**Background**

A maker of warehouse systems needs a driverless, laser-guided pallet stacker for halls where people and trucks share the aisles. It fetches loaded pallets, carries them between halls and stacks them without a driver. Stock hides the navigation marks from below, so these are fixed high on the walls. About 60 trucks are needed a year.

**Goals**

- Carry and lift 1,000 kg, with the load's centre 600 mm from the fork heel.
- Set pallets down on the floor and on racks with levels up to 4.0 m.
- Pick up 800 x 1,200 mm EUR pallets (EN 13698-1) from their short side.
- Give the navigation laser a line of sight at least 4.7 m above the floor on open routes.
- Pass through doorways 4.7 m high when the forks are down.
- Travel at 1.0 m/s or more with a full load.
- Run 8 hours a day on 24 V, and charge unattended at stations that supply 100 A.

**Constraints**

- Without a load, no more than 2.4 m long and 1.0 m wide over everything that sticks out.
- Indoor concrete floors, dry, with hollows up to 3 mm deep. The truck must not lose its drive there.
- Stay upright on a side slope of 3.5 % with the full load, centred, at full height.
- Protect people to ISO 3691-4, including when the truck drives with its forks leading.
- One fitter must be able to exchange the battery without a crane.
- The maker is a steel fabrication shop. At this volume there is no money or time for press dies, moulds or casting patterns.

# The design

**Where the load sits**

The payload is 9.81 kN at 600 mm from the heel, a moment of 5.9 kN m at the forks. That moment decides the layout.

A counterbalanced truck would carry it ahead of its front axle. With the axle 130 mm behind the heel, a 1,200 kg truck needs its own centre 730 x 1,000 / 1,200 = 608 mm behind that axle just to balance. The body ends 785 mm behind the heel, so that cannot work. Legs outside the pallet need 800 + 2 x 120 mm plus play, which breaks the 1.0 m width.

So the legs run under the forks and enter the pallet with them. The load's centre then lies 95 mm inside the load rollers' bogie axis. The price is that the truck cannot take pallets with closed bottoms from this side, and the lowest storage level must leave room for the legs.

The forks are 570 mm across and 180 mm wide each. In a EUR pallet that leaves 15 mm at the outer blocks and 32 mm at the middle one. Their top is 88 mm high under a 100 mm opening.

**Forks that straddle the legs**

Each fork is an inverted channel of 5 mm S355 over a 120 x 60 mm leg, with two 15 mm ribs inside. The ribs are 63 mm deep at the heel. Alone they would see 4,905 x 600 / (2 x 15 x 63² / 6) = 148 MPa, and the sheet takes part of that.

The legs are solid bar for their first half. Solid bar has 2.16 million mm⁴ against 1.34 million for the 8 mm box, and leg stiffness keeps a raised load upright. Beyond y = 600 the box section makes room for the bogies. The payload puts 1,000 x 1,075 / 1,170 = 919 kg on the two bogies, so with the truck's share I take 6 kN a leg. The weakest place is the recess for the pallet switch, where the top wall is gone: 6,000 x 200 / 10,200 = 118 MPa.

Four 80 mm rollers share that load at about 300 kg each, and are rated at 600.

**Reaching 4 m**

A single mast would need rails over 4.6 m high, because the upper carriage roller runs above the forks. That leaves under 0.1 m at the door and keeps weight high all day. Two nested stages stand 3.29 m high and put the fork top at 4,548 mm, where a switch stops the lift 20 mm before the cylinder's end.

One central cylinder pushes the inner mast 2,250 mm, and one leaf chain doubles that at the forks. Two side cylinders would clear a driver's view, but there is no driver. The payload asks 2 x 9.81 = 19.6 kN of the rod. The carriage counts twice and the inner mast once, which brings it to about 25 kN. Bore 50 gives 31.4 kN at the 160 bar relief. The 40 mm rod, taken as pin-ended over 2,295 mm, buckles at 49 kN; a 32 mm rod would buckle at 20 kN.

The rails are S355 channel, 120 x 45 with 15 mm walls. The payload's moment about them gives 9,810 x 810 / 2 / 77,600 = 51 MPa. Carriage rollers 460 mm apart carry 8.6 kN each from it, against 40 kN static.

**Seeing over the stock, passing under the door**

The sight line and the doorway are both at 4.7 m, and the scanner's cap stands above its beam. No fixed scanner can meet both. It therefore rides on a steel pole whose profile rail slides in a column ahead of the mast. Raised, it looks out at about 5,170 mm. Lowered by 930 mm, its top is at 4,278 mm.

The pump already on board drives the pole too. A 32 mm cylinder at 25 bar gives 2.0 kN, and load-holding valves keep the pole up.

**Driving and steering on an uneven floor**

One steered wheel under the body drives, steers and brakes. A motor standing upright above it would take the battery's place, so the motor lies half inside the 254 mm wheel.

The drive gives 160 N m, or 1,260 N at the tyre. Rolling resistance at 2 % of 2,200 kg takes 430 N; the rest accelerates the truck at 0.38 m/s². At 590 degrees a second it travels at 1.3 m/s.

At a high grip of 0.7, steering needs about 0.7 x 6,000 x 0.1 / 4 = 105 N m on a standing tyre. The servo gives 2.39 x 40 x 5 = 478 N m before losses. The ring gear and its 18-tooth pinion are 162 mm apart. Both seats are milled in the drive deck in one set-up after welding, because weld distortion would spoil the mesh.

Rigid castors would lift the drive wheel in a hollow. Mine ride on a sprung cradle with 6 mm of travel each way. Each spring is shortened by 26 mm at 82 N/mm, which is 2.1 kN. A cross bar ties both sides, so the truck does not roll on the springs. I estimate 5 to 6 kN on the drive wheel, and 4.5 kN in a 3 mm hollow. More travel would cost side stability.

**Stopping for people**

A safety scanner watches ahead of the doors, edges guard the flanks, and each leg ends in a foam bumper. With the forks raised above 500 mm, speed is held to 0.3 m/s; with the forks leading, the safety controller in the model still allows 0.3 m/s, and must be set to 0.15 m/s before release. With 5 kN on the tyre and a low grip of 0.5, braking is 2.5 kN; once the brake bites, the truck stops in 0.15² / (2 x 1.14) = 10 mm. The foam gives 50, which leaves controls and brake 40 / 150 = 0.27 s to react. At 0.3 m/s the stop would take 40 mm and leave them at most about 30 ms, too short for a spring brake. The price is that each approach takes twice as long. Braking with the forks leading also takes weight off the drive wheel, so this has to be tested.

The bumpers also miss most of an 800 mm pallet's width. A second safety scanner must cover all of it on the fork side; where it can see past the load has to be worked out.

A stop takes torque off all three controllers, opens two contactors in series, drops the brake and shuts the valves.

**Battery, cables and hoses**

Twelve sealed lead cells store 24 x 315 = 7.6 kWh and weigh 250 kg with their tray. They stand between drive deck and top deck, on two roller tracks. With the battery unplugged, and the right hatch and the bolted stop behind it removed, the tray rolls out sideways onto a trolley. Two copper contacts on the right flank take the station's 100 A and stay dead until their contactor closes.

The wheel drive's leads rise through the ring gear and lie in a flat spiral that winds and unwinds. Fork leads run over plastic pulleys beside the chain. The scanner's cable hangs in a loop under the column that takes up the pole's stroke.

**What sixty a year allows**

The chassis, mast and carriage are laser-cut plate, some of it folded, and sawn bar, tube and channel, welded. Doors, battery hatches and the hood's lid are 2 mm DC01, folded on the press brake, so their shapes are flat facets with straight bends. Pins, stub axles and sheaves are turned; gears are hobbed. Wheel drive, slewing ring, cylinders, pump, chain, rollers, castors, cells and the electronics are bought, apart from one small output board. No part made here needs a press die, mould or casting pattern.

**Building and servicing it**

Weld and mill the chassis, then fit the bogies. Bolt on the outer mast with its cylinder, and lower the inner mast in with the carriage already inside. Fit chain and sheave. The steered drive goes in from below, then the cradle. Pump, battery and electrical plate follow, then the pole, and last the hatches, hood and doors. For service, both doors open on the electrics, the hood lifts off the pump on a gas spring, and a shim comes out at each castor for every 2 mm the drive tyre wears.

**Check against the brief**

- 1,000 kg at 600 mm: to be tested. Forks, rails, legs and rod hold by calculation; the welds between them need a load test.
- Stacking to 4.0 m: met, 4,548 mm at the fork top and 4,448 mm under the pallet.
- EUR pallet: fits as drawn, but only 4.5 mm is left above the sprung flap that senses the pallet, and a 3 mm hollow takes that to 1.5 mm. Entry and exit have to be tested with loaded pallets; if the flap catches, it must sit lower. The bumpers stand 60 mm past the pallet's far end.
- Sight line 4.7 m: met with the pole up, about 5,170 mm. A raised mast and load shade part of the view behind.
- Doorway 4.7 m: met with pole and forks down, 4,278 mm.
- Size: met, about 2.1 x 0.88 m, including the pendant's lead.
- Speed 1.0 m/s: met with the body leading, 1.3 m/s. With the forks leading it must be held to 0.15 m/s.
- 8 hours on 24 V: to be tested. Using 80 % of the charge allows 760 W on average, so busy routes will need charging stops.
- Unattended charging at 100 A: to be tested. Contacts, contactor and 125 A fuse are drawn for it, but the buyer must still give the layout of the station's contacts.
- 3 mm hollows: to be tested.
- Side slope 3.5 %: to be tested. I estimate 4.0 % with the load centred, but only 2.7 % with it 100 mm off centre. This is the weakest point of the design, so the operating manual must allow only centred loads in the upper racks. No driver checks that, so the buyer must say before release how loads are centred; otherwise the lift height must be limited.
- ISO 3691-4: not met with the forks leading until a second scanner covers that side and speed there is limited to 0.15 m/s; then to be tested and assessed.
- Battery exchange: met, given a trolley 458 mm high that locks to the truck. At 5 % rolling resistance the tray needs a push of 250 x 9.81 x 0.05 = 123 N.

I planned with 1,200 kg. The solid legs, cradle and thick deck may bring the truck nearer 1,330 kg, so it must be weighed. One chain carries the forks, so its inspection belongs in every service.

The second scanner and the 0.15 m/s limit are not yet in the model that follows, and I won't release it until they are.

design.py (build123d, millimetres) builds the pieces and their assembly, and ends with product, the parts list, where each made piece names the folder of its shop programs. Its other words: bodies: what moves as one, the first standing still; joins: how the copies of a body hold; joints: a tree, each at 0 in the pose drawn; stops: copies that meet at the end of a range; loops: pins that close a linkage; couples: gears, screws, belts and cables; rolls: how it runs on the floor; springs: their two ends; cables: drawn only; order: each copy with the way it comes from, and how far; show: about six seconds of the product at work; along: threaded on before the wire is fixed; limbs: a latch, tab or flap that bends as part of its piece; carries: the load of its use; yearly: how many are made in a year; spec: the ratings, loads, sizes and flows of such a product; drives: what moves each axis; tools: tool points with their payload; unit: two parts of one bought reducer or screw. Part 1 of 6:

FILE: design.py
"""Laser-guided pallet stacker for 1,000 kg. The doors face -y, the forks point to +y."""
from functools import cache
from math import acos, atan, cos, degrees, hypot, pi, radians, sin, tan

from build123d import *


# Body
HALF, BODY_TOP, HOOD_TOP, HOOD_HALF = 400, 1140, 1400, 285
VEE, LEAN = 7, 5  # the front is a shallow V, and the doors lean back
DOOR_APEX, DOOR_LOW, DOOR_EDGE, DOOR_FLANGE = -555, 221, -390, 20
SKIN, SEAM, CORNER_R = 2, 3, 15
HOOD_LOW, HOOD_APEX, HOOD_SEAM, ARCH_T = 1144, -372, -135, 3
NOOK_HALF, NOOK_LOW, NOOK_Y = 238, 1270, -62  # the hood stands 27 off the inner mast that passes it, a finger's room to ISO 13854
SIDE_T, SIDE_LOW, SIDE_NOSE, SIDE_REAR = 6, 22, -460, 10
HATCH_Y, HATCH_Z, HATCH_LOCK_Y, HATCH_STUD_Y, HATCH_STUD_PITCH = -358, (452, 1096), -330, -12, 500
BAY_Y, BAY_Z = (-348, -56), (456, 1090)  # battery opening
SERVICE_Y, SERVICE_Z, SERVICE_SCREWS = (-242, -66), (230, 368), [(-230, 350), (-78, 350)]
SKIRT_T, SKIRT_R, SKIRT_APEX, SKIRT_SEAM = 4, 20, -547, 300
SKIRT_Z, SKIRT_SIDE_LOW, SKIRT_BOLT_U, SKIRT_BOLT_Z = (80, 218), 66, 264, (112, 190)
NOTCH_U, NOTCH_W, NOTCH_TOP = 122, 48, 131
RUB_T, RUB_Z, RUB_SCREW_Z, RUB_SLEEVE_RIM = 5, (122, 216), (137, 203), 1
RUB_FRONT, RUB_FRONT_SCREWS, RUB_REAR, RUB_REAR_SCREWS = (-470, -240), (-448, -353, -258), (-104, 10), (-28, -2)
CHARGE_Y, CHARGE_Z, CHARGE_SIZE, CHARGE_SCREW_PITCH = -172, 176, (120, 136, 30), 70
CONTACT_SIZE, CONTACT_PITCH, CONTACT_SCREW_PITCH, CONTACT_SINK, CONTACT_LEAD = (88, 28, 6), 88, 64, 3, 14
SLEEVE_D, SLEEVE_L, SLEEVE_RIM = 9, 22, 1.5
EDGE_Y, EDGE_Z, EDGE_SCREW_Y, EDGE_SCREW_Z, EDGE_LEAD = (-454, 30), 33, (-420, -212, -4), 57, (-154, 36)
HINGE_L, HINGE_W, HINGE_T, HINGE_HOLES = 60, 50, 6, (15, 18)
DOOR_HINGE_Z, HOOD_HINGE_X = (281, 1015), 210

# Fittings of doors and hood, as (x, z)
PANEL_HOLE, STEM_D, STEM_L = 22.5, 22, 14  # IEC 60947-5-1 mounting hole
PANEL_AT, PANEL_SIZE = (165, 954), (218, 168)
DISPLAY_AT, DISPLAY_SIZE, DISPLAY_CUT = (137, 976), (126, 50), (118, 42)
SELECTOR_AT, RESET_AT, SOCKET_AT = (78, 892), (134, 892), (244, 892)
BUTTONS_AT = [(184, 892), (252, 980), (252, 944)]
HANDLE_X, HANDLE_Z, HANDLE_PITCH, HANDLE_RISE = (46, 294), 958, 188, 30
DOOR_LOCKS, SERVICE_PORT_AT, PORT_SCREW_AT, MAIN_SWITCH_AT = [(46, 1080), (46, 294)], (300, 830), (300, 851), (102, 692)
VENT_AT, VENT_SIZE, VENT_CUT = (-250, 746), 132, 112
HOOD_LOCK_AT, STOP_Y, STOP_Z, STOP_PLATE_D = (-30, 1222), -86, 1360, 60
DOOR_STRIKE_X, LIP_X, LIP_Z, DOOR_GRIP, HOOD_GRIP, HOOD_REACH, CAM_T = 11, (-3.5, 14), (270, 1110), 36, 21, 45, 3
HOOD_OPEN, SPRING_X, SPRING_FOOT, SPRING_HEAD = 105, 262, (-140, 1193), (-175, 1364)  # the lid's gas spring, its pins as (y, z)
SPRING_L, SPRING_STROKE, SPRING_LUG_T, SPRING_SCREW = 265, 100, 10, (6, 8)

# Chassis
MAST_Y, BULKHEAD_T, BULKHEAD_LOW = -40, 10, 30
BAY_VENT, BAY_VENT_GRID, BAY_VENT_Z = (80, 10), (92, 22, 4, 3), 1100
DECK_Z, DECK_T, DECK_NOSE, DECK_WING, TOP_DECK_T, TOP_DECK_Y = 340, 15, -462, -425, 6, -415
GUSSET_T, GUSSET_Y, GUSSET_HEEL = 20, -270, (25, 50)
POST_Y, POST_W, POST_T = -366, 52, 12
BEAM_T, BEAM_R, BEAM_LOW, BEAM_END = 8, 12, 90, -420
FLOOR_T, FLOOR_HALF, FLOOR_Y, FLOOR_LIP = 6, 340, (-352, -60), 70
BEARER_T, BEARER_X, BEARER_Y = 10, 305, (-335, -77)
SHELF_Z, SHELF_T, SCANNER_V, FLOOR_SENSOR_Y, SENSOR_SCREW_PITCH = 168, 6, 66, -480, 36
HARNESS_X, HARNESS_Z, HARNESS_D = -360, 1095, 50
HOSE_X, HOSE_Y = -140, -100

# Castors. They ride on a cradle whose two springs give 2.1 kN each and 82 N/mm, which leaves 5 to 6 kN on the drive wheel, and 4.5 kN
# in a hollow of 3. The cradle's bar ties the two sides together, so that the truck does not roll on the springs
CASTOR_AT, CASTOR_HEIGHT, CASTOR_PLATE, CASTOR_HOLES = (275, -387), 145, (84, 100), (60, 80)
CASTOR_D, CASTOR_TRAIL, CASTOR_TRACK, CASTOR_TYRE = 100, 25, 51, 35
CASTOR_SHELF_T, CASTOR_SHELF_W, CASTOR_SHIM_T, CASTOR_SHIMS = 15, 110, 2, 3
CRADLE_PIVOT, CRADLE_ARM_T, CRADLE_BAR, CRADLE_BAR_AT, CRADLE_TRAVEL = (-145, 290), 20, (50, 40), (-412, 232), 6  # places as (y, z); the travel is up and down
CRADLE_PIN, CRADLE_SHIM_T, DROOP_PIN, DROOP_WASHER = (20, 25), 2, (16, 30), (17, 30, 3)
COIL_WIRE, COIL_D, COIL_TURNS, COIL_FREE, COIL_GUIDE_D = 10, 60, 10, 200, 36

# Legs and bogies
LEG_X, LEG_W, LEG_H, LEG_WALL, LEG_R, LEG_Z, LEG_Y = 195, 120, 60, 8, 12, 50, (-117, 1220)
LEG_JOINT, LEG_GROOVE = 600, (16, 8)  # solid bar up to the joint, with a groove for the nose's lead, then box section
BOGIE_Y, BOGIE_PITCH, WINDOW = 925, 110, (105, 210, 13)
LOAD_ROLLER_D, LOAD_ROLLER_W, BEARING_FIT, ROCKER_T, SHIM_T = 80, 70, 0.012, 12, 2
PIN_D, PIN_PLAY, PIN_BUSH_D, PIVOT_BUSH_L = 20, 0.03, 23, 10
SPRING_PIN_D, SPRING_PIN_L, SPRING_PIN_WALL, SPRING_PIN_CHAMFER, SPRING_PIN_SLOT = 5, 40, 1, 1, 0.6  # ISO 8752
NOSE_Y, NOSE_Z, NOSE_SIZE, NOSE_BAR, NOSE_BAR_Z = 1420, 54, (84, 60, 70), (40, 25), 45
NOSE_SCREW_PITCH, NOSE_EYE, NOSE_PLATE_T, NOSE_LEAD_X = 20, (18, 71), 4, 32

# Steered drive
STEER_Y, WHEEL_D, WHEEL_W, RIM_D, RIM_BORE, RIM_WEB, TYRE_PRESS = -245, 254, 100, 200, 170, 12, 0.09
HUB_PILOT, HUB_PCD, HUB_BOLTS = 60, 95, 6
MOTOR_D, MOTOR_END, MOTOR_FLANGE, MOTOR_PCD, MOTOR_BOLTS, HUB_RATIO = 150, 110, (74, 86), 172, 6, 24.1
BRAKE_D, BRAKE_L, BRAKE_PCD = 128, 48, 112
SLEW_BORE, SLEW_D, SLEW_H, SLEW_RACE, SLEW_PCD, SLEW_BOLTS = 115, 240, 28, 178, (139, 217), 12
SLEW_SINK, SLEW_SEAT, SEAT_PLAY = (14, 8.6), 3, 0.04  # the ring sits so deep in the deck, and the gear in the ring
SLEW_RECESS = SLEW_D + 0.15  # with the two pilots it holds the gears' centres within 0.2, of the 0.4 that their backlash allows
MODULE, GEAR_TEETH, PINION_TEETH, BACKLASH, GEAR_W, GEAR_BOSS, GEAR_BORE, PINION_W = 3, 90, 18, 0.15, 18, 2, 100, 32
CARRIER_T, CARRIER_BORE, CHEEK_T, CHEEK_TOP_W, CHEEK_LEAD_Y = 15, 112, 20, 140, 121
STEER_END, STEER_LUG, STEER_STOP = 105, (30, 170), 25  # the controller keeps within 100 degrees
CORE_D, CORE_PITCH, THIN_LEAD_D, THIN_LEAD_Y, RISER_X, TERMINAL_BOX = 9, 9.5, 5, 17, 33, (18, 40, 20)
LOOP_Z, LOOP_R, LOOP_START, LOOP_CLAMP_X, LOOP_CLAMP, LOOP_SCREW_PITCH = 378, (78, 108), -65, -100, (20, 42, 48), 30
SERVO_D, SERVO_L, SERVO_NOSE_D, SERVO_PCD, SERVO_SHAFT, KEY_W, KEYWAY_TO = 80, 240, 60, 100, 20, 6, 12.8
NIP_T, NIP_HALF, NIP_DROP, NIP_Y = 3, 37, 70, (-438, -384)  # the guard round the pinion
INDEX_R, INDEX_ANGLE, INDEX_GAP = 127, 152, 2  # under a tooth that never meets the pinion

# Mast
RAIL_W, RAIL_H, RAIL_WALL = 120, 45, 15
MAST_HALF, OUTER_TOP, FOOT_T = 285, 3280, 25
INNER_HALF, INNER_SET, INNER_Z, HEAD_PLATE_T = 236, 5, (112, 3170), 20
STROKE = 2250
LUG_SIZE, LUG_Z, LUG_BOLT_X, LUG_BOLT_PITCH = (50, 90, 20), (190, 1210), 314, 50
BAND_T, BAND_Y, BAND_Z, LAMP_Y, LAMP_Z = 8, (-180, 90), (3130, 3290), -62, 3255
TIE_T, TIE_HALF, TIE_H, TIE_TOPS = 12, 272, 100, (2270, 2820)
ARM_T, ARM_TIP_H, ARM_TAB_Y, ARM_ROOT_X, TRAY_T = 5, 50, (-350, -310), (195, 228), 4
ROLLER_D, ROLLER_W, ROLLER_BORE = 89.4, 20, 35
STUB_SPIGOT, STUB_SINK, STUB_COLLAR, STUB_L = 16, 6, 4, 28
PLUG_T, PLUG_SHANK, PLUG_L, PLUG_SHIM_T = 3.5, 12, 10, 2  # shims of 0 to 4 take up the welded masts' widths, and leave 0.5 a side
MAST_ROLLER_Z, CARRIAGE_ROLLER_Z, INNER_TIE_Z, INNER_TIE_T = (240, 840), (195, 655), 220, 10
RAM_Y, RAM_D, RAM_BORE, RAM_ROD, RAM_TOP, RAM_PORT_Z = 8, 60, 50, 40, 2940, 135
GLAND_L, PISTON_L = 60, 40
CLAMP_Z, CLAMP_PITCH, SADDLE_T = 2695, 68, 20
YOKE_Z, YOKE_T, YOKE_W, YOKE_LUG_T = 2985, 20, 70, 12
SHEAVE_Z, CHAIN_R, SHEAVE_D, SHEAVE_W, SHEAVE_TREAD, AXLE_D, BUSH_D, BUSH_L = 3088, 62, 130, 44, 33, 25, 28, 40
CHAIN_H, CHAIN_W, CHAIN_PIN, CHAIN_PACK, CHAIN_PACK_PITCH, ANCHOR_PIN_Z = 18, 31, 7.9, 6.6, 13.3, 57  # leaf chain LH1244, ISO 4347
PULLEY_D, PULLEY_W, PULLEY_ROOT, PULLEY_X = 106, 20, 94, 45
HEAD_BOLT_X = 90
ANCHOR_Z, ANCHOR_CAP_T, ANCHOR_HALF, ANCHOR_Y, ANCHOR_CHEEK_T = 2910, 15, 38, (-90, -37), 10
ENCODER_AT, ENCODER_WIRE, ENCODER_SCREW_PITCH, RADIO_Z, RADIO_SCREW_PITCH = (95, 45), 17, 80, 3210, 120
LIMIT_AT, LIMIT_EARLY, FLAG_W = (-110, -50), 20, 30  # the switch stops the lift so far before the cylinder's end
CABLE_CLAMP, CABLE_CLAMP_SCREW = (20, 38, 20), (-62, 2890)
VALVE_AT, VALVE_H, VALVE_SCREW_PITCH, VALVE_PORTS = (40, 120), 42, 60, [(-26, 0), (0, -9), (26, 0), (0, 12)]
BRIDGE_Y, BRIDGE_Z, BRIDGE_PITCH, JUNCTION_Z = 30, (1520, 1980, 2480), 82, 2860
HOLDER_X, HOLDER_Z, HOLDER_SIZE, HOLDER_SCREW_PITCH, PENDANT_SIZE = 298, 1572, (84, 47, 105), 50, (72, 38, 140)
HOLDER_LIP = 13
PORT_D, PORT_PITCH, PORT_DEPTH = 13.2, 1.337, 10  # G1/4, ISO 228

# Carriage and forks
HEEL_Y, FORK_L, FORK_W, FORK_TOP, FORK_T, FORK_H = 230, 1150, 180, 88, 5, 54  # for the EUR pallet, EN 13698-1
TIP_L, TIP_W, TIP_H, GUARD_Y, GUARD_H = 110, 104, 26, (575, 790), 70
APRON_T, APRON_TOP, CARRIAGE_LOW, SIDE_BAR = 12, 490, 20, (15, 45)
RIB_T, RIB_H, RIB_BACK, RIB_TOP = 15, 49, 160, 320
HEEL_H, HEEL_TAPER, TONGUE_Y = 63, (420, 700), 150
FLAP_W, FLAP_Y, FLAP_T, FLAP_ROOT, FLAP_RISE, FLAP_SCREW_Y = 84, (720, 1020), 1.5, 950, 6, (970, 1000)
SENSE_Y, SENSE_SIZE, SENSE_FACE_D, SENSE_SCREW_PITCH, SENSE_RECESS = 745, (56, 26, 10), 18, 40, (40, 9)
CARRIAGE_CHEEK_T, ANCHOR_SHELF_Z, ANCHOR_SHELF_T, ANCHOR_SHELF_Y = 20, 330, 20, 50
EYE_Y, EYE_SCREW_PITCH = 1345, 26

# Scanner column
COLUMN_HALF, COLUMN_Y, COLUMN_Z, COLUMN_T, COLUMN_LIP = 100, (-363, -260), (2210, 4000), 4, 28
COVER_SCREW_X, COVER_SCREW_END, COVER_SCREW_ROWS = 85, 22, 5
POLE_Y, POLE_SIZE, POLE_WALL, POLE_Z, POLE_STROKE = -318, (30, 40), 5, (3790, 4940), 930
GUIDE_H, GUIDE_Z, GUIDE_HOLES, GUIDE_PITCH, GUIDE_SCREWS = 30, (3835, 3970), (53, 40), 60, 19  # size 20 profile rail, ISO 12090-1
PUSHER_X, PUSHER_Z, PUSHER_D, PUSHER_ROD, PUSHER_SHELF_T = 4, (2790, 3880), 42, 20, 8
PUSHER_PORT_ANGLE, PUSHER_PORT_R = 150, 31  # the ports look into the column's free corner
BLOCK_SIZE, BLOCK_SCREW_PITCH, ROD_LOCK_Z, POLE_SWITCH_Z = (50, 40, 120), 26, 10, (2890, 3780)
HEAD_T, HEAD_REAR, HEAD_TOP, HEAD_DROP, HEAD_LIP, GUARD_SCREWS = 4, -209, 5150, 5, 44, (60, 4968)  # 156 deep, so that the guard clears the brake's ram
HEAD_NOTCH = (35, 45)
LASER_Y, LASER_Z, LASER_PCD, LASER_NECK, LASER_SHELF_SCREWS = -286, 5034, 90, 102, (35, 5080)
DUCT_X, DUCT_SIZE, DUCT_L = -64, (32, 20), 1090

# Battery, hydraulic pack and electrical plate
TRAY_SIZE, CELL_SIZE, BATTERY_Y, BATTERY_Z = (624, 284, 627), (65, 198, 545), -202, 458
BATTERY_STOP, STOP_SCREW_PITCH = (25, 240, 50), 180
TRACK_SIZE, TRACK_PITCH, TRACK_ROLLER_D, TRACK_ROLLERS, TRACK_SCREW_PITCH = (600, 36, 28), 200, 24, 12, 500
BAY_GUIDE, BAY_GUIDE_Z = (720, 8, 40), (490, 1035)  # 2 clear of the tray
PACK_X, PACK_Y, PACK_BOLT_PITCH, PACK_COILS, PACK_PORTS = 35, -220, 82, (50, 110), (50, 96, 124)
TANK_R, TANK_L = 90, 310
PLATE_T, PLATE_HALF, PLATE_Z, PLATE_SCREW_X, PLATE_SCREW_Z = 3, 380, (400, 1120), 366, (440, 1080)
ELECTRICS = {  # name: places (x, z), width, height, depth
    "Motor controller": ([(-200, 510), (200, 510)], 160, 180, 62),
    "Steering controller": ([(-240, 700)], 140, 100, 42),
    "Contactor": ([(225, 700), (305, 700), (10, 700)], 66, 84, 52),
    "Main fuse": ([(-70, 700)], 44, 120, 36),
    "Branch fuses": ([(135, 695)], 110, 100, 30),
    "Converter": ([(-270, 870)], 120, 90, 40),
    "Safety controller": ([(-100, 870)], 120, 110, 66),
    "Vehicle computer": ([(-200, 1025)], 210, 130, 48),
    "Battery socket": ([(5, 990)], 84, 130, 40),
    "Horn": ([(300, 960)], 60, 80, 30),
}
BOARD_AT, BOARD_SIZE, BOARD_T, BOARD_HOLES, STANDOFF_L = (150, 820), (120, 80), 1.6, (110, 70), 12
PLUG_ROW, FEED_X, CHANNEL_PITCH = 30, 36, 14
CHANNELS = {"lower": 20, "pole up": 20, "pole down": 20, "charge": 10, "lamps": 6, "fan": 4, "horn": 3}  # watts; the valves come first
CHANNEL_X = {name: (k - len(CHANNELS) // 2) * CHANNEL_PITCH for k, name in enumerate(CHANNELS)}

# Standard parts
PITCH = {3: 0.5, 4: 0.7, 5: 0.8, 6: 1, 8: 1.25, 10: 1.5, 12: 1.75, 16: 2}
CLEAR = {3: 3.4, 4: 4.5, 5: 5.5, 6: 6.6, 8: 9, 10: 11, 12: 13.5, 16: 17.5}
CAP_HEAD = {5: 8.5, 6: 10, 8: 13, 10: 16, 12: 18}
BUTTON_HEAD = {4: 7.6, 5: 9.5, 6: 10.5, 10: 17.5}
HEXAGON = {5: (8, 3.5, 4.7), 8: (13, 5.3, 6.8), 10: (16, 6.4, 8.4), 12: (18, 7.5, 10.8), 16: (24, 10, 14.8)}  # across flats, head, nut
SHOULDER = {6: (5, 9.5, 10, 4.5), 16: (12, 18, 24, 10), 20: (16, 22, 30, 14)}  # thread, its length, head, its height
CLINCH_HOLE, STANDOFF_HOLE = 6.4, 4.2

# Sizes that follow from the above
INSIDE = HALF - SIDE_T
WALL_Y = MAST_Y - BULKHEAD_T
LEG_TOP = LEG_Z + LEG_H / 2
FOOT_TOP = LEG_TOP + FOOT_T
DECK_TOP = DECK_Z + DECK_T
FLOOR_TOP = BATTERY_Z - TRACK_SIZE[2]
FLOOR_Z = FLOOR_TOP - FLOOR_T
HINGE_Y, HOOD_HINGE_Y = DOOR_EDGE + SEAM / 2, HOOD_SEAM + SEAM / 2
HOOD_SLOPE = atan((HALF - HOOD_HALF) / (HOOD_TOP - BODY_TOP))
HOOD_LOW_APEX = DOOR_APEX + (HOOD_LOW - DOOR_LOW) * tan(radians(LEAN))
HOOD_LEAN = degrees(atan((HOOD_APEX - HOOD_LOW_APEX) / (HOOD_TOP - HOOD_LOW)))
HATCH_MID = sum(HATCH_Z) / 2
BEAM_INSIDE = SKIRT_T + BEAM_T
PINION_Y = STEER_Y - MODULE * (GEAR_TEETH + PINION_TEETH) / 2
SLEW_Z = DECK_Z + SLEW_SEAT - SLEW_H
GEAR_Z = SLEW_Z - GEAR_BOSS - GEAR_W
CARRIER_Z = GEAR_Z - CARRIER_T
INDEX_HOLE = (INDEX_R * cos(radians(INDEX_ANGLE)), INDEX_R * sin(radians(INDEX_ANGLE)))
INDEX_AT, INDEX_Z = (INDEX_HOLE[0], STEER_Y + INDEX_HOLE[1]), GEAR_Z + GEAR_W + 5 + INDEX_GAP
LOOP_Y = STEER_Y + LOOP_R[1] * sin(radians(LOOP_START))
CASTOR_SHELF_Z = CASTOR_HEIGHT + CASTOR_SHIMS * CASTOR_SHIM_T
COIL_Z = CASTOR_SHELF_Z + CASTOR_SHELF_T
COIL_L = DECK_Z - COIL_Z
GUSSET_FACE = LEG_X + GUSSET_T / 2
CRADLE_X = GUSSET_FACE + CRADLE_SHIM_T + 0.5
CRADLE_BAR_L = 2 * (CRADLE_X + CRADLE_ARM_T + 6)
CRADLE_SWING = degrees(CRADLE_TRAVEL / (CRADLE_PIVOT[0] - CASTOR_AT[1] + COIL_GUIDE_D / 2))
FLAP_ANGLE = degrees(atan(FLAP_RISE / (FLAP_ROOT - FLAP_Y[0])))
SPRING_SHUT = hypot(SPRING_HEAD[0] - SPRING_FOOT[0], SPRING_HEAD[1] - SPRING_FOOT[1])
SPRING_LUG_X = SPRING_X + (SPRING_SCREW[1] + SPRING_LUG_T) / 2
WIRE_AT = (ENCODER_AT[0], ENCODER_AT[1] + ENCODER_WIRE)
OUTER_Y = MAST_Y + RAIL_W / 2
INNER_Y = OUTER_Y + INNER_SET
CHEEK_X = INNER_HALF - RAIL_H - (MAST_HALF - RAIL_H - INNER_HALF)
STOP_SCREW_Z = (CARRIAGE_ROLLER_Z[0] - (ROLLER_D + CAP_HEAD[12]) / 2, CARRIAGE_ROLLER_Z[1] + STROKE + (ROLLER_D + CAP_HEAD[12]) / 2)
TIE_Y = MAST_Y - TIE_T
TRAY_SLOPE = atan((TIE_H - ARM_TIP_H) / (TIE_Y - ARM_T - ARM_TAB_Y[1]))
YOKE_LUG_X = SHEAVE_W / 2 + 0.5
CLIP_X = PULLEY_X + PULLEY_W / 2 + 0.2
APRON_Y = HEEL_Y - APRON_T
RIB_X = FORK_W / 2 - 2 * FORK_T - RIB_T / 2
GUIDE_X = COLUMN_HALF - COLUMN_T - GUIDE_H
POLE_X = GUIDE_X - POLE_SIZE[0] / 2
BLOCK_X = GUIDE_X - POLE_SIZE[0] - BLOCK_SIZE[0] / 2
STOP_BAR_X = (TRAY_SIZE[0] + BATTERY_STOP[0]) / 2 + 0.5

X, Y, Z = Vector(1, 0, 0), Vector(0, 1, 0), Vector(0, 0, 1)
SIDES, MIDDLE = (1, -1), [(0, 0)]
STANDING, HANGING = (Align.CENTER, Align.CENTER, Align.MIN), (Align.CENTER, Align.CENTER, Align.MAX)


def grid(w, h, x=0, y=0):
    """The four corners of a hole pattern."""
    return [(x + i * w / 2, y + j * h / 2) for i in SIDES for j in SIDES]


def circle_of(pcd, count, start=0):
    """Points on a pitch circle."""
    return [(pcd / 2 * cos(radians(start + 360 * k / count)), pcd / 2 * sin(radians(start + 360 * k / count))) for k in range(count)]


def pair(pitch, middle=0):
    return middle + pitch / 2, middle - pitch / 2


def facing(point, way, across=None):
    """A place whose z points along way."""
    return Location(Plane(origin=point, x_dir=across or (Y if abs(Vector(way).X) > 0.8 else X), z_dir=way))


def facet(x, z, apex, low, lean):
    """The plane of the V-shaped front at x and z; its normal points outward."""
    side, vee, back = 1 if x >= 0 else -1, radians(VEE), tan(radians(lean))
    along = Vector(cos(vee), side * sin(vee), 0)
    return Plane(origin=(x, apex + abs(x) * tan(vee) + (z - low) * back, z), x_dir=along, z_dir=along.cross(Vector(0, back, 1)))


def on_door(x, z):
    return facet(x, z, DOOR_APEX, DOOR_LOW, LEAN)


def on_hood(x, z):
    return facet(x, z, HOOD_LOW_APEX, HOOD_LOW, HOOD_LEAN)


def on_skirt(u, z, v=0):
    """u along the skirt from its apex, v inward from its face."""
    return facet(u * cos(radians(VEE)), z, SKIRT_APEX, 0, 0).offset(-v)


def behind_skirt(u, z, v):
    """The same place, with z upright."""
    return Location(on_skirt(u, z, v).origin, (0, 0, VEE if u >= 0 else -VEE))


def on_slope(side, y, z):
    """The plane of the hood's sloping side."""
    return Plane(origin=(side * (HALF - (z - BODY_TOP) * tan(HOOD_SLOPE)), y, z), x_dir=Y, z_dir=(side * cos(HOOD_SLOPE), 0, sin(HOOD_SLOPE)))


def on_plate(x, z):
    """The face of the electrical plate."""
    return Plane(origin=(x, POST_Y - PLATE_T, z), x_dir=X, z_dir=-Y)


def span(x, y):
    """A rectangle from x[0] to x[1] and y[0] to y[1], in the open sketch."""
    with Locations((sum(x) / 2, sum(y) / 2)):
        return Rectangle(abs(x[1] - x[0]), abs(y[1] - y[0]))


def window(x, y, r):
    """A cut-out with round corners, in the open sketch."""
    with Locations((sum(x) / 2, sum(y) / 2)):
        RectangleRounded(abs(x[1] - x[0]), abs(y[1] - y[0]), r, mode=Mode.SUBTRACT)


def pierce(points, d):
    """Round holes in the open sketch."""
    with Locations(*points):
        Circle(d / 2, mode=Mode.SUBTRACT)


def drill(plane, points, d, depth):
    """Holes into the open part, from a plane on its face."""
    with Locations(*[plane.location * Pos(*p) for p in points]):
        Cylinder(d / 2, depth, align=HANGING, mode=Mode.SUBTRACT)


def drill_blind(plane, points, d, depth):
    """Holes that end in the drill's point."""
    drill(plane, points, d, depth)
    with Locations(*[plane.location * Pos(*p, -depth) * Rot(180, 0, 0) for p in points]):
        Cone(d / 2, 0, 0.3 * d, align=STANDING, mode=Mode.SUBTRACT)


def tap_blind(plane, points, d, depth):
    """Blind threads in the open part, drilled three pitches deeper."""
    drill(plane, points, d, depth)
    drill_blind(plane, points, d - PITCH[d], depth + 3 * PITCH[d])


def outline(*points):
    """A closed outline in the open sketch."""
    turn = sum(a[0] * b[1] - a[1] * b[0] for a, b in zip(points, points[1:] + points[:1]))
    return Polygon(*(points if turn > 0 else points[::-1]), align=None)


def bent(points, t, r):
    """The section of a sheet whose outside runs through the points, turning left at each; r is the inside radius."""
    corners = [Vector(p) for p in points]
    left = [Z.cross(b - a).normalized() for a, b in zip(corners, corners[1:])]
    inner = [p + (m + n) * (t / (1 + m.dot(n))) for p, m, n in zip(corners, left[:1] + left, left + left[-1:])]
    with BuildSketch() as section:
        with BuildLine():
            FilletPolyline(*corners, radius=r + t)
            FilletPolyline(*inner, radius=r)
            Line(corners[0], inner[0])
            Line(corners[-1], inner[-1])
        make_face()
    return section.sketch


def turned(*points):
    """A round part from its half section, (radius, z)."""
    with BuildPart() as part:
        with BuildSketch(Plane.XZ):
            outline(*points)
        revolve(axis=Axis.Z)
    return part.part


def teeth(count):
    """The outline of an involute spur gear of 20 degrees, with a tooth on +x."""
    pitch = MODULE * count / 2
    base, tip, root = pitch * cos(radians(20)), pitch + MODULE, pitch - 1.25 * MODULE
    involute = lambda r: tan(acos(base / max(r, base))) - acos(base / max(r, base))
    half = lambda r: (pi * MODULE / 2 - BACKLASH) / (2 * pitch) + involute(pitch) - involute(r)
    at = lambda r, a: (r * cos(a), r * sin(a))
    start, step = max(base, root), 2 * pi / count
    radii = [start + (tip - start) * f for f in (0, 0.1, 0.3, 0.6, 1)]
    edges = []
    for a in (k * step for k in range(count)):
        edges += [Edge.make_spline([at(r, a + s * half(r)) for r in radii]) for s in SIDES]
        edges.append(Edge.make_three_point_arc(at(tip, a - half(tip)), at(tip, a), at(tip, a + half(tip))))
        edges.append(Edge.make_three_point_arc(at(root, a + half(root)), at(root, a + step / 2), at(root, a + step - half(root))))
        if root < base:
            edges += [Edge.make_line(at(root, a + s * half(root)), at(base, a + s * half(base))) for s in SIDES]
    return Face(Wire(edges))


# Hole patterns that two or more pieces share
LUG_BOLTS = [(s * LUG_BOLT_X, z) for s in SIDES for middle in LUG_Z for z in pair(LUG_BOLT_PITCH, middle)]
DOOR_HINGE_SCREW_Z = [z for middle in DOOR_HINGE_Z for z in pair(2 * HINGE_HOLES[1], middle)]
HOOD_HINGE_SCREW_X = [x for s in SIDES for x in pair(2 * HINGE_HOLES[1], s * HOOD_HINGE_X)]
RUB_SCREWS = [(y, z) for y in RUB_FRONT_SCREWS + RUB_REAR_SCREWS for z in RUB_SCREW_Z]
CHARGE_SCREWS = [(y, CHARGE_Z) for y in pair(CHARGE_SCREW_PITCH, CHARGE_Y)]
CHARGE_LEADS = [(CHARGE_Y, z) for z in pair(CONTACT_PITCH, CHARGE_Z)]
HATCH_STUDS = [(HATCH_STUD_Y, z) for z in pair(HATCH_STUD_PITCH, HATCH_MID)]
PANEL_DEVICES = [SELECTOR_AT, RESET_AT, SOCKET_AT, *BUTTONS_AT]
PLATE_SCREWS = [(s * PLATE_SCREW_X, z) for s in SIDES for z in PLATE_SCREW_Z]
STOP_SCREW_Y = pair(STOP_SCREW_PITCH, BATTERY_Y)
INNER_RING, OUTER_RING = (circle_of(pcd, SLEW_BOLTS, 180 / SLEW_BOLTS) for pcd in SLEW_PCD)
SERVO_HOLES, HUB_HOLES = circle_of(SERVO_PCD, 4, 45), circle_of(HUB_PCD, HUB_BOLTS)
MOTOR_HOLES, BRAKE_HOLES, LASER_HOLES = circle_of(MOTOR_PCD, MOTOR_BOLTS), circle_of(BRAKE_PCD, 3, 90), circle_of(LASER_PCD, 3, 90)
SENSOR_HOLES, BRIDGE_HOLES = ([(x, 0) for x in pair(pitch)] for pitch in (SENSOR_SCREW_PITCH, BRIDGE_PITCH))
COVER_SCREW_PITCH = (COLUMN_Z[1] - COLUMN_Z[0] - 2 * COVER_SCREW_END) / (COVER_SCREW_ROWS - 1)
COVER_SCREWS = [(s * COVER_SCREW_X, COLUMN_Z[0] + COVER_SCREW_END + k * COVER_SCREW_PITCH) for s in SIDES for k in range(COVER_SCREW_ROWS)]
GUIDE_BLOCK_SCREWS = [p for z in GUIDE_Z for p in grid(*GUIDE_HOLES, POLE_Y, z)]
GUIDE_SCREW_Z = [(k - (GUIDE_SCREWS - 1) / 2) * GUIDE_PITCH for k in range(GUIDE_SCREWS)]
WALL_PASSAGES = [(HARNESS_X + 10, HARNESS_Z), (HOSE_X, RAM_PORT_Z), (-HOSE_X, RAM_PORT_Z)]
DECK_PASSAGES = [(s * x, y) for s in SIDES for x, y in ((HOSE_X - 5, HOSE_Y - 15), (340, CHARGE_Y))]
FORK_GLANDS = [(s * PULLEY_X, ANCHOR_SHELF_Y + 18) for s in SIDES]
LOOP_SCREWS = [(LOOP_CLAMP_X, y) for y in pair(LOOP_SCREW_PITCH, LOOP_Y)]
TRACK_Y, TRACK_HOLES = pair(TRACK_PITCH, BATTERY_Y), [(x, 0) for x in pair(TRACK_SCREW_PITCH)]
RISERS = {-THIN_LEAD_Y: THIN_LEAD_D, -CORE_PITCH: CORE_D, 0: CORE_D, CORE_PITCH: CORE_D, THIN_LEAD_Y: THIN_LEAD_D}  # the wheel drive's leads, place: diameter
KEEPER_BOLTS = [(s * PULLEY_X, RAM_Y - INNER_Y) for s in SIDES]
HOLDER_SCREW_X, HOLDER_SCREW_Z = MAST_HALF - RAIL_WALL / 2, pair(HOLDER_SCREW_PITCH, HOLDER_Z + HOLDER_SIZE[2] / 2)


def ears(name):
    """The two fixing holes of a unit on the electrical plate, about its middle."""
    _, w, h, _ = ELECTRICS[name]
    return [(s * (w / 2 - 10), s * (h / 2 - 8)) for s in SIDES]


UNIT_SCREWS = [(x + dx, z + dz) for name, unit in ELECTRICS.items() for x, z in unit[0] for dx, dz in ears(name)]


# ---------------------------------------------------------------- chassis

@cache
def make_bulkhead():
    """Rear wall of the body, which carries the mast"""
    with BuildPart() as part:
        with BuildSketch(Plane.XZ) as wall:
            top, inward = HOOD_TOP - ARCH_T, ARCH_T / cos(HOOD_SLOPE)
            crown = HALF - inward - (top - BODY_TOP) * tan(HOOD_SLOPE)
            shoulder = BODY_TOP + (SIDE_T - inward) / tan(HOOD_SLOPE)
            outline((-INSIDE, BULKHEAD_LOW), (INSIDE, BULKHEAD_LOW), (INSIDE, shoulder), (crown, top), (-crown, top), (-INSIDE, shoulder))
            fillet(wall.vertices().group_by(Axis.Y)[-1], CORNER_R)
            with Locations(*[(s * LEG_X, LEG_TOP - LEG_H) for s in SIDES]):
                Rectangle(LEG_W + 0.4, 2 * LEG_H, mode=Mode.SUBTRACT)
            with Locations((0, HOOD_TOP)):
                Rectangle(2 * NOOK_HALF, 2 * (HOOD_TOP - NOOK_LOW), mode=Mode.SUBTRACT)
            with Locations((0, BAY_VENT_Z)), GridLocations(*BAY_VENT_GRID):  # 93 cm2 over the cells, to EN 62485-3
                SlotOverall(*BAY_VENT, mode=Mode.SUBTRACT)
            pierce(LUG_BOLTS, CLEAR[16])
            pierce(WALL_PASSAGES, HARNESS_D)
        extrude(amount=BULKHEAD_T)
    return part.part


@cache
def make_side_plate():
    with BuildPart() as part:
        with BuildSketch(Plane.YZ):
            front = DOOR_EDGE + SEAM
            outline((SIDE_NOSE, SIDE_LOW), (SIDE_REAR, SIDE_LOW), (SIDE_REAR, BODY_TOP), (front, BODY_TOP), (front, SKIRT_Z[1]), (SIDE_NOSE, SKIRT_Z[1]))
            window(BAY_Y, BAY_Z, 4)
            window((SERVICE_Y[0] + 12, SERVICE_Y[1] - 12), (SERVICE_Z[0] + 15, DECK_Z - 10), 8)
            pierce([(HINGE_Y + HINGE_HOLES[0], z) for z in DOOR_HINGE_SCREW_Z] + SERVICE_SCREWS + [(y, EDGE_SCREW_Z) for y in EDGE_SCREW_Y], 5)
            pierce(RUB_SCREWS + CHARGE_SCREWS, 6)
            pierce(CHARGE_LEADS, CONTACT_LEAD)
            pierce(HATCH_STUDS + [EDGE_LEAD], CLEAR[6])
        extrude(amount=SIDE_T)
    return part.part


@cache
def make_leg():
    """Solid, for the stiffness that keeps the raised load upright; origin under the mast's middle"""
    with BuildPart() as part:
        with BuildSketch(Plane.XZ.offset(-LEG_JOINT)):
            Rectangle(LEG_W, LEG_H)
            with Locations((LEG_W / 2, 0)):
                Rectangle(2 * LEG_GROOVE[0], LEG_GROOVE[1], mode=Mode.SUBTRACT)
        extrude(amount=LEG_JOINT - LEG_Y[0])
    return part.part


@cache
def make_wheel_box():
    with BuildPart() as part:
        with BuildSketch(Plane.XZ.offset(-LEG_Y[1])):
            RectangleRounded(LEG_W, LEG_H, LEG_R)
            RectangleRounded(LEG_W - 2 * LEG_WALL, LEG_H - 2 * LEG_WALL, LEG_R - LEG_WALL, mode=Mode.SUBTRACT)
        extrude(amount=LEG_Y[1] - LEG_JOINT)
        with BuildSketch(Plane.XY.offset(LEG_H / 2), Plane.XY.offset(WINDOW[2] - LEG_H / 2)):
            with Locations((0, BOGIE_Y)):
                RectangleRounded(*WINDOW[:2], 11)
        extrude(amount=-WINDOW[2], mode=Mode.SUBTRACT)
        with BuildSketch(Plane.XY.offset(LEG_H / 2)):  # room for the fork's pallet switch and its lead
            span(pair(LEG_W), pair(SENSE_RECESS[0], SENSE_Y))
        extrude(amount=-SENSE_RECESS[1], mode=Mode.SUBTRACT)
        drill(Plane.YZ.offset(LEG_W / 2), [(BOGIE_Y, 0)], PIN_BUSH_D, LEG_W)
    return part.part


@cache
def make_gusset():
    """Ties a leg to bulkhead and drive deck; it carries the castors' cradle"""
    tail, low = LEG_Y[0], LEG_TOP - GUSSET_HEEL[1]
    with BuildPart() as part:
        with BuildSketch(Plane.YZ):
            outline((WALL_Y, LEG_TOP), (WALL_Y, DECK_Z), (GUSSET_Y, DECK_Z), (GUSSET_Y, DECK_Z - 40), (tail - GUSSET_HEEL[0], low), (tail, low), (tail, LEG_TOP))
            pierce([CRADLE_PIVOT], SHOULDER[CRADLE_PIN[0]][0])
        extrude(amount=GUSSET_T / 2, both=True)
    return part.part


@cache
def make_drive_deck():
    """The seats of slewing ring and steering motor are milled in one set-up after welding; origin on the steering axis"""
    here = lambda points: [(x, y - STEER_Y) for x, y in points]
    half = [(INSIDE, WALL_Y), (INSIDE, DOOR_EDGE + SEAM), (CASTOR_AT[0] + 80, DOOR_EDGE + SEAM), (CASTOR_AT[0] + 45, DECK_WING), (90, DECK_WING), (55, DECK_NOSE)]
    with BuildPart() as part:
        with BuildSketch():
            outline(*here(half + [(-x, y) for x, y in half[::-1]]))
            pierce(MIDDLE, SLEW_RACE + 12)
            pierce(OUTER_RING, 8)
            pierce(here([(0, PINION_Y)]), SERVO_D)
            pierce(here([(x, y + PINION_Y) for x, y in SERVO_HOLES] + LOOP_SCREWS), 6)
            pierce([INDEX_HOLE], 12)
            pierce(here(DECK_PASSAGES), HARNESS_D)
            pierce(here([(s * CASTOR_AT[0], CASTOR_AT[1]) for s in SIDES]), DROOP_PIN[0] + 6)
            pierce(here([(s * INSIDE, y) for s in SIDES for y, _ in SERVICE_SCREWS]), 20)  # room for the service hatches' screws
        extrude(amount=DECK_T)
        drill(UNDERSIDE, MIDDLE, SLEW_RECESS, SLEW_SEAT)
    return part.part


@cache
def make_steering_stop():
    """Hangs under the drive deck, in the way of the carrier's lug"""
    with BuildPart() as part:
        Box(STEER_STOP, STEER_STOP, DECK_Z - CARRIER_Z, align=STANDING)
    return part.part


def vee_to(x, inward=0):
    """y of the skirt's face at x, or of a face so far behind it."""
    return SKIRT_APEX + abs(x) * tan(radians(VEE)) + inward / cos(radians(VEE))


@cache
def make_front_beam():
    """Carries the skirt"""
    with BuildPart() as part:
        corner = vee_to(INSIDE, SKIRT_T)
        with BuildSketch(Plane.XY.offset(BEAM_LOW)):
            add(bent([(-INSIDE, BEAM_END), (-INSIDE, corner), (0, vee_to(0, SKIRT_T)), (INSIDE, corner), (INSIDE, BEAM_END)], BEAM_T, BEAM_R))
        extrude(amount=SKIRT_Z[1] - BEAM_LOW)
        with Locations(on_skirt(NOTCH_U, BEAM_LOW, SKIRT_T)):
            Box(NOTCH_W + 4, 2 * (NOTCH_TOP + 2 - BEAM_LOW), 3 * BEAM_T, mode=Mode.SUBTRACT)
        for s in SIDES:
            drill(on_skirt(s * SKIRT_BOLT_U, 0, SKIRT_T), [(0, z) for z in SKIRT_BOLT_Z], 10, BEAM_T)
        drill(Plane.YZ.offset(INSIDE), [p for p in RUB_SCREWS if p[0] < BEAM_END], CLEAR[8], 2 * INSIDE)  # room for the rubbing plates' screws
    return part.part


SCANNER_PLACE = behind_skirt(NOTCH_U, SHELF_Z, SCANNER_V)
FLOOR_SENSOR_PLACE = Pos(0, FLOOR_SENSOR_Y, SHELF_Z)
SENSOR_SCREWS = [place * Pos(*p) for place in (SCANNER_PLACE, FLOOR_SENSOR_PLACE) for p in SENSOR_HOLES]


@cache
def make_sensor_shelf():
    """Carries the safety scanner and the floor sensor"""
    with BuildPart() as part:
        with BuildSketch():
            front = [(x, vee_to(x, BEAM_INSIDE)) for x in (-45, -8, 8, 175)]
            outline(*front, (175, -440), (-45, -440))
            pierce([(p.position.X, p.position.Y) for p in SENSOR_SCREWS], CLEAR[6])
        extrude(amount=SHELF_T)
    return part.part


@cache
def make_post():
    """Stiffens the side plate and carries the electrical plate; origin on the screws' line"""
    with BuildPart() as part:
        with BuildSketch(Plane.XZ):
            span((INSIDE - PLATE_SCREW_X - POST_W, INSIDE - PLATE_SCREW_X), (DECK_TOP, BODY_TOP - TOP_DECK_T))
            pierce([(0, z) for z in PLATE_SCREW_Z], 6)
            window(pair(20, INSIDE - PLATE_SCREW_X), pair(70, HATCH_MID), 4)  # room for the battery hatch's cam
        extrude(amount=POST_T / 2, both=True)
    return part.part


@cache
def make_bearer():
    """Ledge for the battery floor"""
    with BuildPart() as part:
        with BuildSketch():
            span((BEARER_X, INSIDE), BEARER_Y)
            pierce([(STOP_BAR_X, y) for y in STOP_SCREW_Y], 8)
            pierce([(-HARNESS_X + 5, CHARGE_Y)], 44)
        extrude(amount=BEARER_T / 2, both=True)
    return part.part


@cache
def make_top_deck():
    """Carries the hydraulic pack"""
    with BuildPart() as part:
        with BuildSketch() as deck:
            span((-INSIDE, INSIDE), (TOP_DECK_Y, WALL_Y))
            chamfer(deck.vertices().group_by(Axis.Y)[0], 28)
            pierce([(PACK_X, y) for y in pair(PACK_BOLT_PITCH, PACK_Y)], CLEAR[10])
            for s in SIDES:
                window((s * 325, s * 380), (-200, -80), 20)
        extrude(amount=TOP_DECK_T)
    return part.part


@cache
def make_hood_arch():
    """The fixed rear strip of the hood."""
    low = BODY_TOP + ARCH_T * sin(HOOD_SLOPE)
    foot, rear = on_slope(1, 0, low).origin.X, MAST_Y - 1
    with BuildPart() as part:
        with BuildSketch(Plane.XZ.offset(-SIDE_REAR)):
            add(bent([(foot, low), (HOOD_HALF, HOOD_TOP), (-HOOD_HALF, HOOD_TOP), (-foot, low)], ARCH_T, CORNER_R - ARCH_T))
        extrude(amount=SIDE_REAR - HOOD_SEAM - SEAM)
        with BuildSketch(Plane.YZ):
            outline((SIDE_REAR, BODY_TOP + 10), (SIDE_REAR, HOOD_TOP), (rear, HOOD_TOP), (rear, HOOD_TOP - 20))
        extrude(amount=HALF, both=True, mode=Mode.SUBTRACT)
        with BuildSketch(Plane.XY.offset(HOOD_TOP)):
            span(pair(2 * NOOK_HALF), (NOOK_Y, SIDE_REAR))
        extrude(amount=-ARCH_T, mode=Mode.SUBTRACT)
        drill(Plane.XY.offset(HOOD_TOP), [(x, HOOD_HINGE_Y + HINGE_HOLES[0]) for x in HOOD_HINGE_SCREW_X], CLINCH_HOLE, ARCH_T)
        for s in SIDES:
            drill(on_slope(s, STOP_Y, STOP_Z), [(0, 0)], PANEL_HOLE, ARCH_T)
    return part.part


@cache
def make_finger_guard():
    """Lines the nook in bulkhead and arch; its open ends, 12 x 125, vent the hood at its top"""
    with BuildPart() as part:
        with BuildSketch(Plane.YZ):
            add(bent([(NOOK_Y - SKIN, HOOD_TOP - ARCH_T), (NOOK_Y - SKIN, NOOK_LOW), (MAST_Y, NOOK_LOW)], SKIN, SKIN))
        extrude(amount=NOOK_HALF - 0.2, both=True)
    return part.part


@cache
def make_hood_strike():
    """The hood lock's cam hangs behind its finger, so a pull on the lid bears along the spindle and cannot turn it"""
    lock, lean = on_hood(*HOOD_LOCK_AT).origin, radians(HOOD_LEAN)
    at = lambda down, depth: (lock.Y - down * sin(lean) + depth * cos(lean), lock.Z - down * cos(lean) - depth * sin(lean))
    front, rear, tip, root = 3 * SKIN, HOOD_GRIP - 0.7, 26, HOOD_REACH + 4
    with BuildPart() as part:
        with BuildSketch(Plane.YZ):
            outline(at(tip, front), at(tip, rear), at(root, rear), at(root, rear + 58), (TOP_DECK_Y + 30, BODY_TOP), (TOP_DECK_Y, BODY_TOP), at(root + 18, front))
        extrude(amount=TOP_DECK_T / 2, both=True)
    return part.part


def spring_lug(reach, base):
    """Origin on the gas spring's pin; reach is the way to the face that it is welded to."""
    with BuildPart() as part:
        with BuildSketch(Plane.YZ):
            Circle(10)
            outline((-10, 0), (10, 0), (base / 2, reach), (-base / 2, reach))
            pierce(MIDDLE, 5)
        extrude(amount=SPRING_LUG_T / 2, both=True)
    return part.part


@cache
def make_spring_post():
    return spring_lug(BODY_TOP - SPRING_FOOT[1], 50)


@cache
def make_spring_lug():
    return spring_lug(HOOD_TOP - SKIN - SPRING_HEAD[1], 60)


def door_strike(lock_z, deck_z, deck_y):
    """Hangs from a deck. The left door's lip lies against its finger, and a lock's cam, bent to suit, turns behind it"""
    back = lambda z, depth: (DOOR_APEX + (z - DOOR_LOW) * tan(radians(LEAN)) + depth / cos(radians(LEAN)), z)
    front, rear, low, high = DOOR_FLANGE * cos(radians(LEAN)) + SKIN, DOOR_GRIP + 0.3, lock_z - 12, lock_z + 12
    with BuildPart() as part:
        with BuildSketch(Plane.YZ):
            outline(back(low, front), back(low, rear), back(high, rear), (deck_y + 20, deck_z - 15), (deck_y + 20, deck_z), back(deck_z, front))
        extrude(amount=TOP_DECK_T / 2, both=True)
    return part.part


@cache
def make_upper_strike():
    return door_strike(DOOR_LOCKS[0][1], BODY_TOP - TOP_DECK_T, TOP_DECK_Y)


@cache
def make_lower_strike():
    return door_strike(DOOR_LOCKS[1][1], DECK_Z, DECK_NOSE)


@cache
def make_battery_floor():
    """Carries the battery's roller tracks; its lip guides the tray's foot"""
    with BuildPart() as part:
        with BuildSketch(Plane.YZ):
            add(bent([(FLOOR_Y[0], FLOOR_LIP), (FLOOR_Y[0], -FLOOR_T), (FLOOR_Y[1], -FLOOR_T)], FLOOR_T, 8))
        extrude(amount=FLOOR_HALF, both=True)
        drill(Plane.XY, [(s * STOP_BAR_X, y) for s in SIDES for y in STOP_SCREW_Y], CLEAR[8], FLOOR_T)
        drill(Plane.XY, [(x, y) for x, _ in TRACK_HOLES for y in TRACK_Y], 6, FLOOR_T)
    return part.part


@cache
def make_battery_stop():
    """With the right one off, the battery rolls out onto a trolley"""
    with BuildPart() as part:
        with BuildSketch():
            Rectangle(*BATTERY_STOP[:2])
            pierce([(0, y) for y in pair(STOP_SCREW_PITCH)], CLEAR[8])
        extrude(amount=BATTERY_STOP[2])
    return part.part


@cache
def make_battery_guide():
    """Holds the tray fore and aft; its mitred ends lead it in. Origin on its back"""
    length, t, h = BAY_GUIDE
    with BuildPart() as part:
        with BuildSketch():
            outline((-length / 2, 0), (length / 2, 0), (length / 2 - t, t), (t - length / 2, t))
        extrude(amount=h / 2, both=True)
    return part.part


# ---------------------------------------------------------------- the castors' cradle

@cache
def make_cradle_arm():
    (y, z), (front, rear), boss_r = CRADLE_PIVOT, pair(-CASTOR_SHELF_W, CASTOR_AT[1]), 25
    nose, top = CRADLE_BAR_AT[0] - CRADLE_BAR[0] / 2 - CRADLE_ARM_T, CRADLE_BAR_AT[1] + CRADLE_BAR[1] / 2 + CRADLE_ARM_T
    with BuildPart() as part:
        with BuildSketch(Plane.YZ):
            outline((front, COIL_Z), (rear, COIL_Z), (y + boss_r / 2, z - boss_r * 0.8), (y, z + boss_r - 1), (nose, top), (nose, COIL_Z + 25))
            with Locations(CRADLE_PIVOT):
                Circle(boss_r)
            pierce([CRADLE_PIVOT], PIN_BUSH_D)
            with Locations(CRADLE_BAR_AT):
                Rectangle(CRADLE_BAR[0] + 0.4, CRADLE_BAR[1] + 0.4, mode=Mode.SUBTRACT)
        extrude(amount=CRADLE_ARM_T / 2, both=True)
    return part.part


@cache
def make_cradle_bar():
    """Passes through both arms, and is welded on both sides of each"""
    with BuildPart() as part:
        Box(CRADLE_BAR_L, *CRADLE_BAR)
    return part.part


@cache
def make_castor_shelf():
    """Origin on the swivel axis"""
    with BuildPart() as part:
        with BuildSketch() as shelf:
            span((CRADLE_X - CASTOR_AT[0], CASTOR_HOLES[0] / 2 + 15), pair(CASTOR_SHELF_W))
            fillet(shelf.vertices().group_by(Axis.X)[-1], 15)
            pierce(grid(*CASTOR_HOLES), CLEAR[8])
        extrude(amount=CASTOR_SHELF_T)
    return part.part

@cache
def make_spring_guide():
    """Stands in the castor's spring. Its top is the cradle's stop under the deck, and takes the screw that ends its drop"""
    with BuildPart() as part:
        Cylinder(COIL_GUIDE_D / 2, COIL_L - CRADLE_TRAVEL, align=STANDING)
        tap_blind(Plane.XY.offset(COIL_L - CRADLE_TRAVEL), MIDDLE, SHOULDER[DROOP_PIN[0]][0], 22)
    return part.part


@cache
def make_castor_spring():
    return make_ring(COIL_D - 2 * COIL_WIRE, COIL_D, COIL_L)


@cache
def make_castor_shim():
    """One comes out for each 2 that the drive tyre wears, so that the cradle keeps its travel"""
    with BuildPart() as part:
        with BuildSketch():
            RectangleRounded(*CASTOR_PLATE, 8)
            pierce(grid(*CASTOR_HOLES), CLEAR[8])
        extrude(amount=CASTOR_SHIM_T)
    return part.part


# ---------------------------------------------------------------- bogies and leg noses

ROLLER_DROP = LOAD_ROLLER_D / 2 - LEG_Z
ROCKER_X = LOAD_ROLLER_W / 2 + SHIM_T
ROCKER_HOLES = [(y, ROLLER_DROP) for y in pair(BOGIE_PITCH)] + MIDDLE


@cache
def make_rocker():
    """Origin on the pivot"""
    with BuildPart() as part:
        with BuildSketch(Plane.YZ):
            for y in pair(BOGIE_PITCH):
                SlotCenterPoint((y / 2, ROLLER_DROP / 2), (0, 0), 2 * PIN_D)
            pierce(ROCKER_HOLES, PIN_D)
        extrude(amount=ROCKER_T / 2, both=True)
        drill(Plane.XY.offset(LEG_H / 2), [(0, y) for y, _ in ROCKER_HOLES], SPRING_PIN_D, 2 * LEG_H)
    return part.part


def pin(d, length, lead=1):
    with BuildPart() as part:
        Cylinder(d / 2, length)
        chamfer(part.edges().filter_by(GeomType.CIRCLE), lead)
    return part.part


def bogie_pin(length):
    """A slip fit, held by a spring pin in each rocker."""
    with BuildPart() as part:
        add(pin(PIN_D - PIN_PLAY, length, 0.5))
        drill(Plane.XZ.offset(PIN_D / 2), [(0, z) for z in pair(2 * ROCKER_X + ROCKER_T)], SPRING_PIN_D, PIN_D)
    return part.part


ROLLER_PIN_L, PIVOT_PIN_L = 2 * (ROCKER_X + ROCKER_T), LEG_W - 2


@cache
def make_roller_pin():
    """Carries two 6204 bearings"""
    return bogie_pin(ROLLER_PIN_L)


@cache
def make_pivot_pin():
    """Rocks in a bush in each wall of the leg"""
    return bogie_pin(PIVOT_PIN_L)


@cache
def make_leg_cap():
    with BuildPart() as part:
        with BuildSketch():
            RectangleRounded(LEG_W - LEG_WALL, LEG_H - LEG_WALL, LEG_R - LEG_WALL / 2)
            pierce([(NOSE_LEAD_X, 0)], LEG_WALL)
        extrude(amount=LEG_WALL)
    return part.part


NOSE_BAR_L, NOSE_HOLES = NOSE_Y - LEG_Y[1] - LEG_WALL, [(x, 0) for x in pair(NOSE_SCREW_PITCH)]


@cache
def make_nose_bar():
    """Origin on the face that carries the nose."""
    with BuildPart() as part:
        Box(*NOSE_BAR, NOSE_BAR_L, align=HANGING)
        tap_blind(Plane.XY, NOSE_HOLES, 6, 16)
    return part.part


# ---------------------------------------------------------------- steered drive

@cache
def make_ring_gear():
    """Its spigot centres it in the slewing ring"""
    with BuildPart() as part:
        extrude(teeth(GEAR_TEETH), amount=GEAR_W, dir=Z)
        Cylinder(SLEW_RACE / 2 - 6, GEAR_W + GEAR_BOSS, align=STANDING)
        spigot, top = (SLEW_BORE - SEAT_PLAY) / 2, GEAR_W + GEAR_BOSS + SLEW_SEAT
        add(turned((0, 0), (spigot, 0), (spigot, top - 0.5), (spigot - 0.5, top), (0, top)))
        Hole(GEAR_BORE / 2)
        with Locations(*INNER_RING):
            Hole(CLEAR[8] / 2)
        tap_blind(Plane.XY.offset(GEAR_W), [INDEX_HOLE], 5, 10)
    return part.part


@cache
def make_pinion():
    """Keyway to DIN 6885"""
    with BuildPart() as part:
        extrude(teeth(PINION_TEETH), amount=PINION_W, dir=Z)
        with BuildSketch():
            Circle(SERVO_SHAFT / 2)
            span((0, KEYWAY_TO), pair(KEY_W))
        extrude(amount=PINION_W, mode=Mode.SUBTRACT)
    return part.part


@cache
def make_gear_guard():
    """Hangs under the drive deck, and keeps fingers from the pinion's mesh"""
    with BuildPart() as part:
        with BuildSketch(Plane.XZ.offset(-NIP_Y[1])):
            add(bent([(-NIP_HALF, 0), (-NIP_HALF, -NIP_DROP), (NIP_HALF, -NIP_DROP), (NIP_HALF, 0)], NIP_T, NIP_T))
        extrude(amount=NIP_Y[1] - NIP_Y[0])
    return part.part


@cache
def make_carrier_plate():
    """Its lug meets the steering stops"""
    with BuildPart() as part:
        with BuildSketch():
            Circle(SLEW_RACE / 2)
            span((0, MOTOR_FLANGE[1] + CHEEK_T), pair(CHEEK_TOP_W))
            span(pair(STEER_LUG[0]), (0, STEER_LUG[1]))
            pierce([(0, 0)], CARRIER_BORE)
            pierce(INNER_RING, CLEAR[8])
        extrude(amount=CARRIER_T)
    return part.part


@cache
def make_carrier_cheek():
    """Origin on the wheel's axis"""
    top = CARRIER_Z - WHEEL_D / 2
    with BuildPart() as part:
        with BuildSketch():
            Circle(MOTOR_PCD / 2 + 15)
            outline((MOTOR_PCD / 2 + 11, 24), (CHEEK_TOP_W / 2, top), (-CHEEK_TOP_W / 2, top), (-MOTOR_PCD / 2 - 11, 24))
            pierce([(0, 0)], MOTOR_D + 0.4)
            pierce(MOTOR_HOLES, CLEAR[8])
            pierce([(s * THIN_LEAD_Y, CHEEK_LEAD_Y) for s in SIDES], 12)
        extrude(amount=CHEEK_T)
    return part.part


@cache
def make_wheel_rim():
    with BuildPart() as part:
        Cylinder((RIM_D + TYRE_PRESS) / 2, WHEEL_W)
        chamfer(part.edges().filter_by(GeomType.CIRCLE), 1)
        Hole(RIM_BORE / 2)
    return part.part


@cache
def make_wheel_web():
    with BuildPart() as part:
        Cylinder(RIM_BORE / 2 - 0.1, RIM_WEB, align=STANDING)
        Hole(HUB_PILOT / 2)
        chamfer(part.edges().filter_by(GeomType.CIRCLE).sort_by(SortBy.RADIUS)[:2], 1)
        with Locations(*HUB_HOLES):
            Hole(CLEAR[10] / 2)
    return part.part


# ---------------------------------------------------------------- outer mast and column

def channel(low, high):
    """Mast rail, its back on the XZ plane."""
    with BuildPart() as part:
        with BuildSketch(Plane.XY.offset(low)):
            span(pair(RAIL_W), (0, RAIL_H))
            with Locations((0, RAIL_H)):
                Rectangle(RAIL_W - 2 * RAIL_WALL, 2 * (RAIL_H - RAIL_WALL), mode=Mode.SUBTRACT)
        extrude(amount=high - low)
    return part.part


@cache
def make_left_outer_rail():
    with BuildPart() as part:
        add(channel(FOOT_TOP, OUTER_TOP))
        tap_blind(Plane.XZ, [(OUTER_Y - BRIDGE_Y + x, z) for x, _ in BRIDGE_HOLES for z in (*BRIDGE_Z, JUNCTION_Z)], 5, 8)
    return part.part


@cache
def make_right_outer_rail():
    with BuildPart() as part:
        add(channel(FOOT_TOP, OUTER_TOP))
        tap_blind(Plane(facing((-RAIL_W / 2, 0, 0), -X)), [(MAST_HALF - HOLDER_SCREW_X, -z) for z in HOLDER_SCREW_Z], 5, 10)
    return part.part


@cache
def make_foot_plate():
    """Stands on the legs while the mast bolts are tightened, and so props them under load"""
    with BuildPart() as part:
        with BuildSketch():
            span(pair(2 * MAST_HALF), pair(RAIL_W, OUTER_Y))
            pierce([(0, RAM_Y)], CLEAR[12])
            pierce([(x, ENCODER_AT[1]) for x in pair(ENCODER_SCREW_PITCH, ENCODER_AT[0])], 6)
        extrude(amount=FOOT_T)
    return part.part
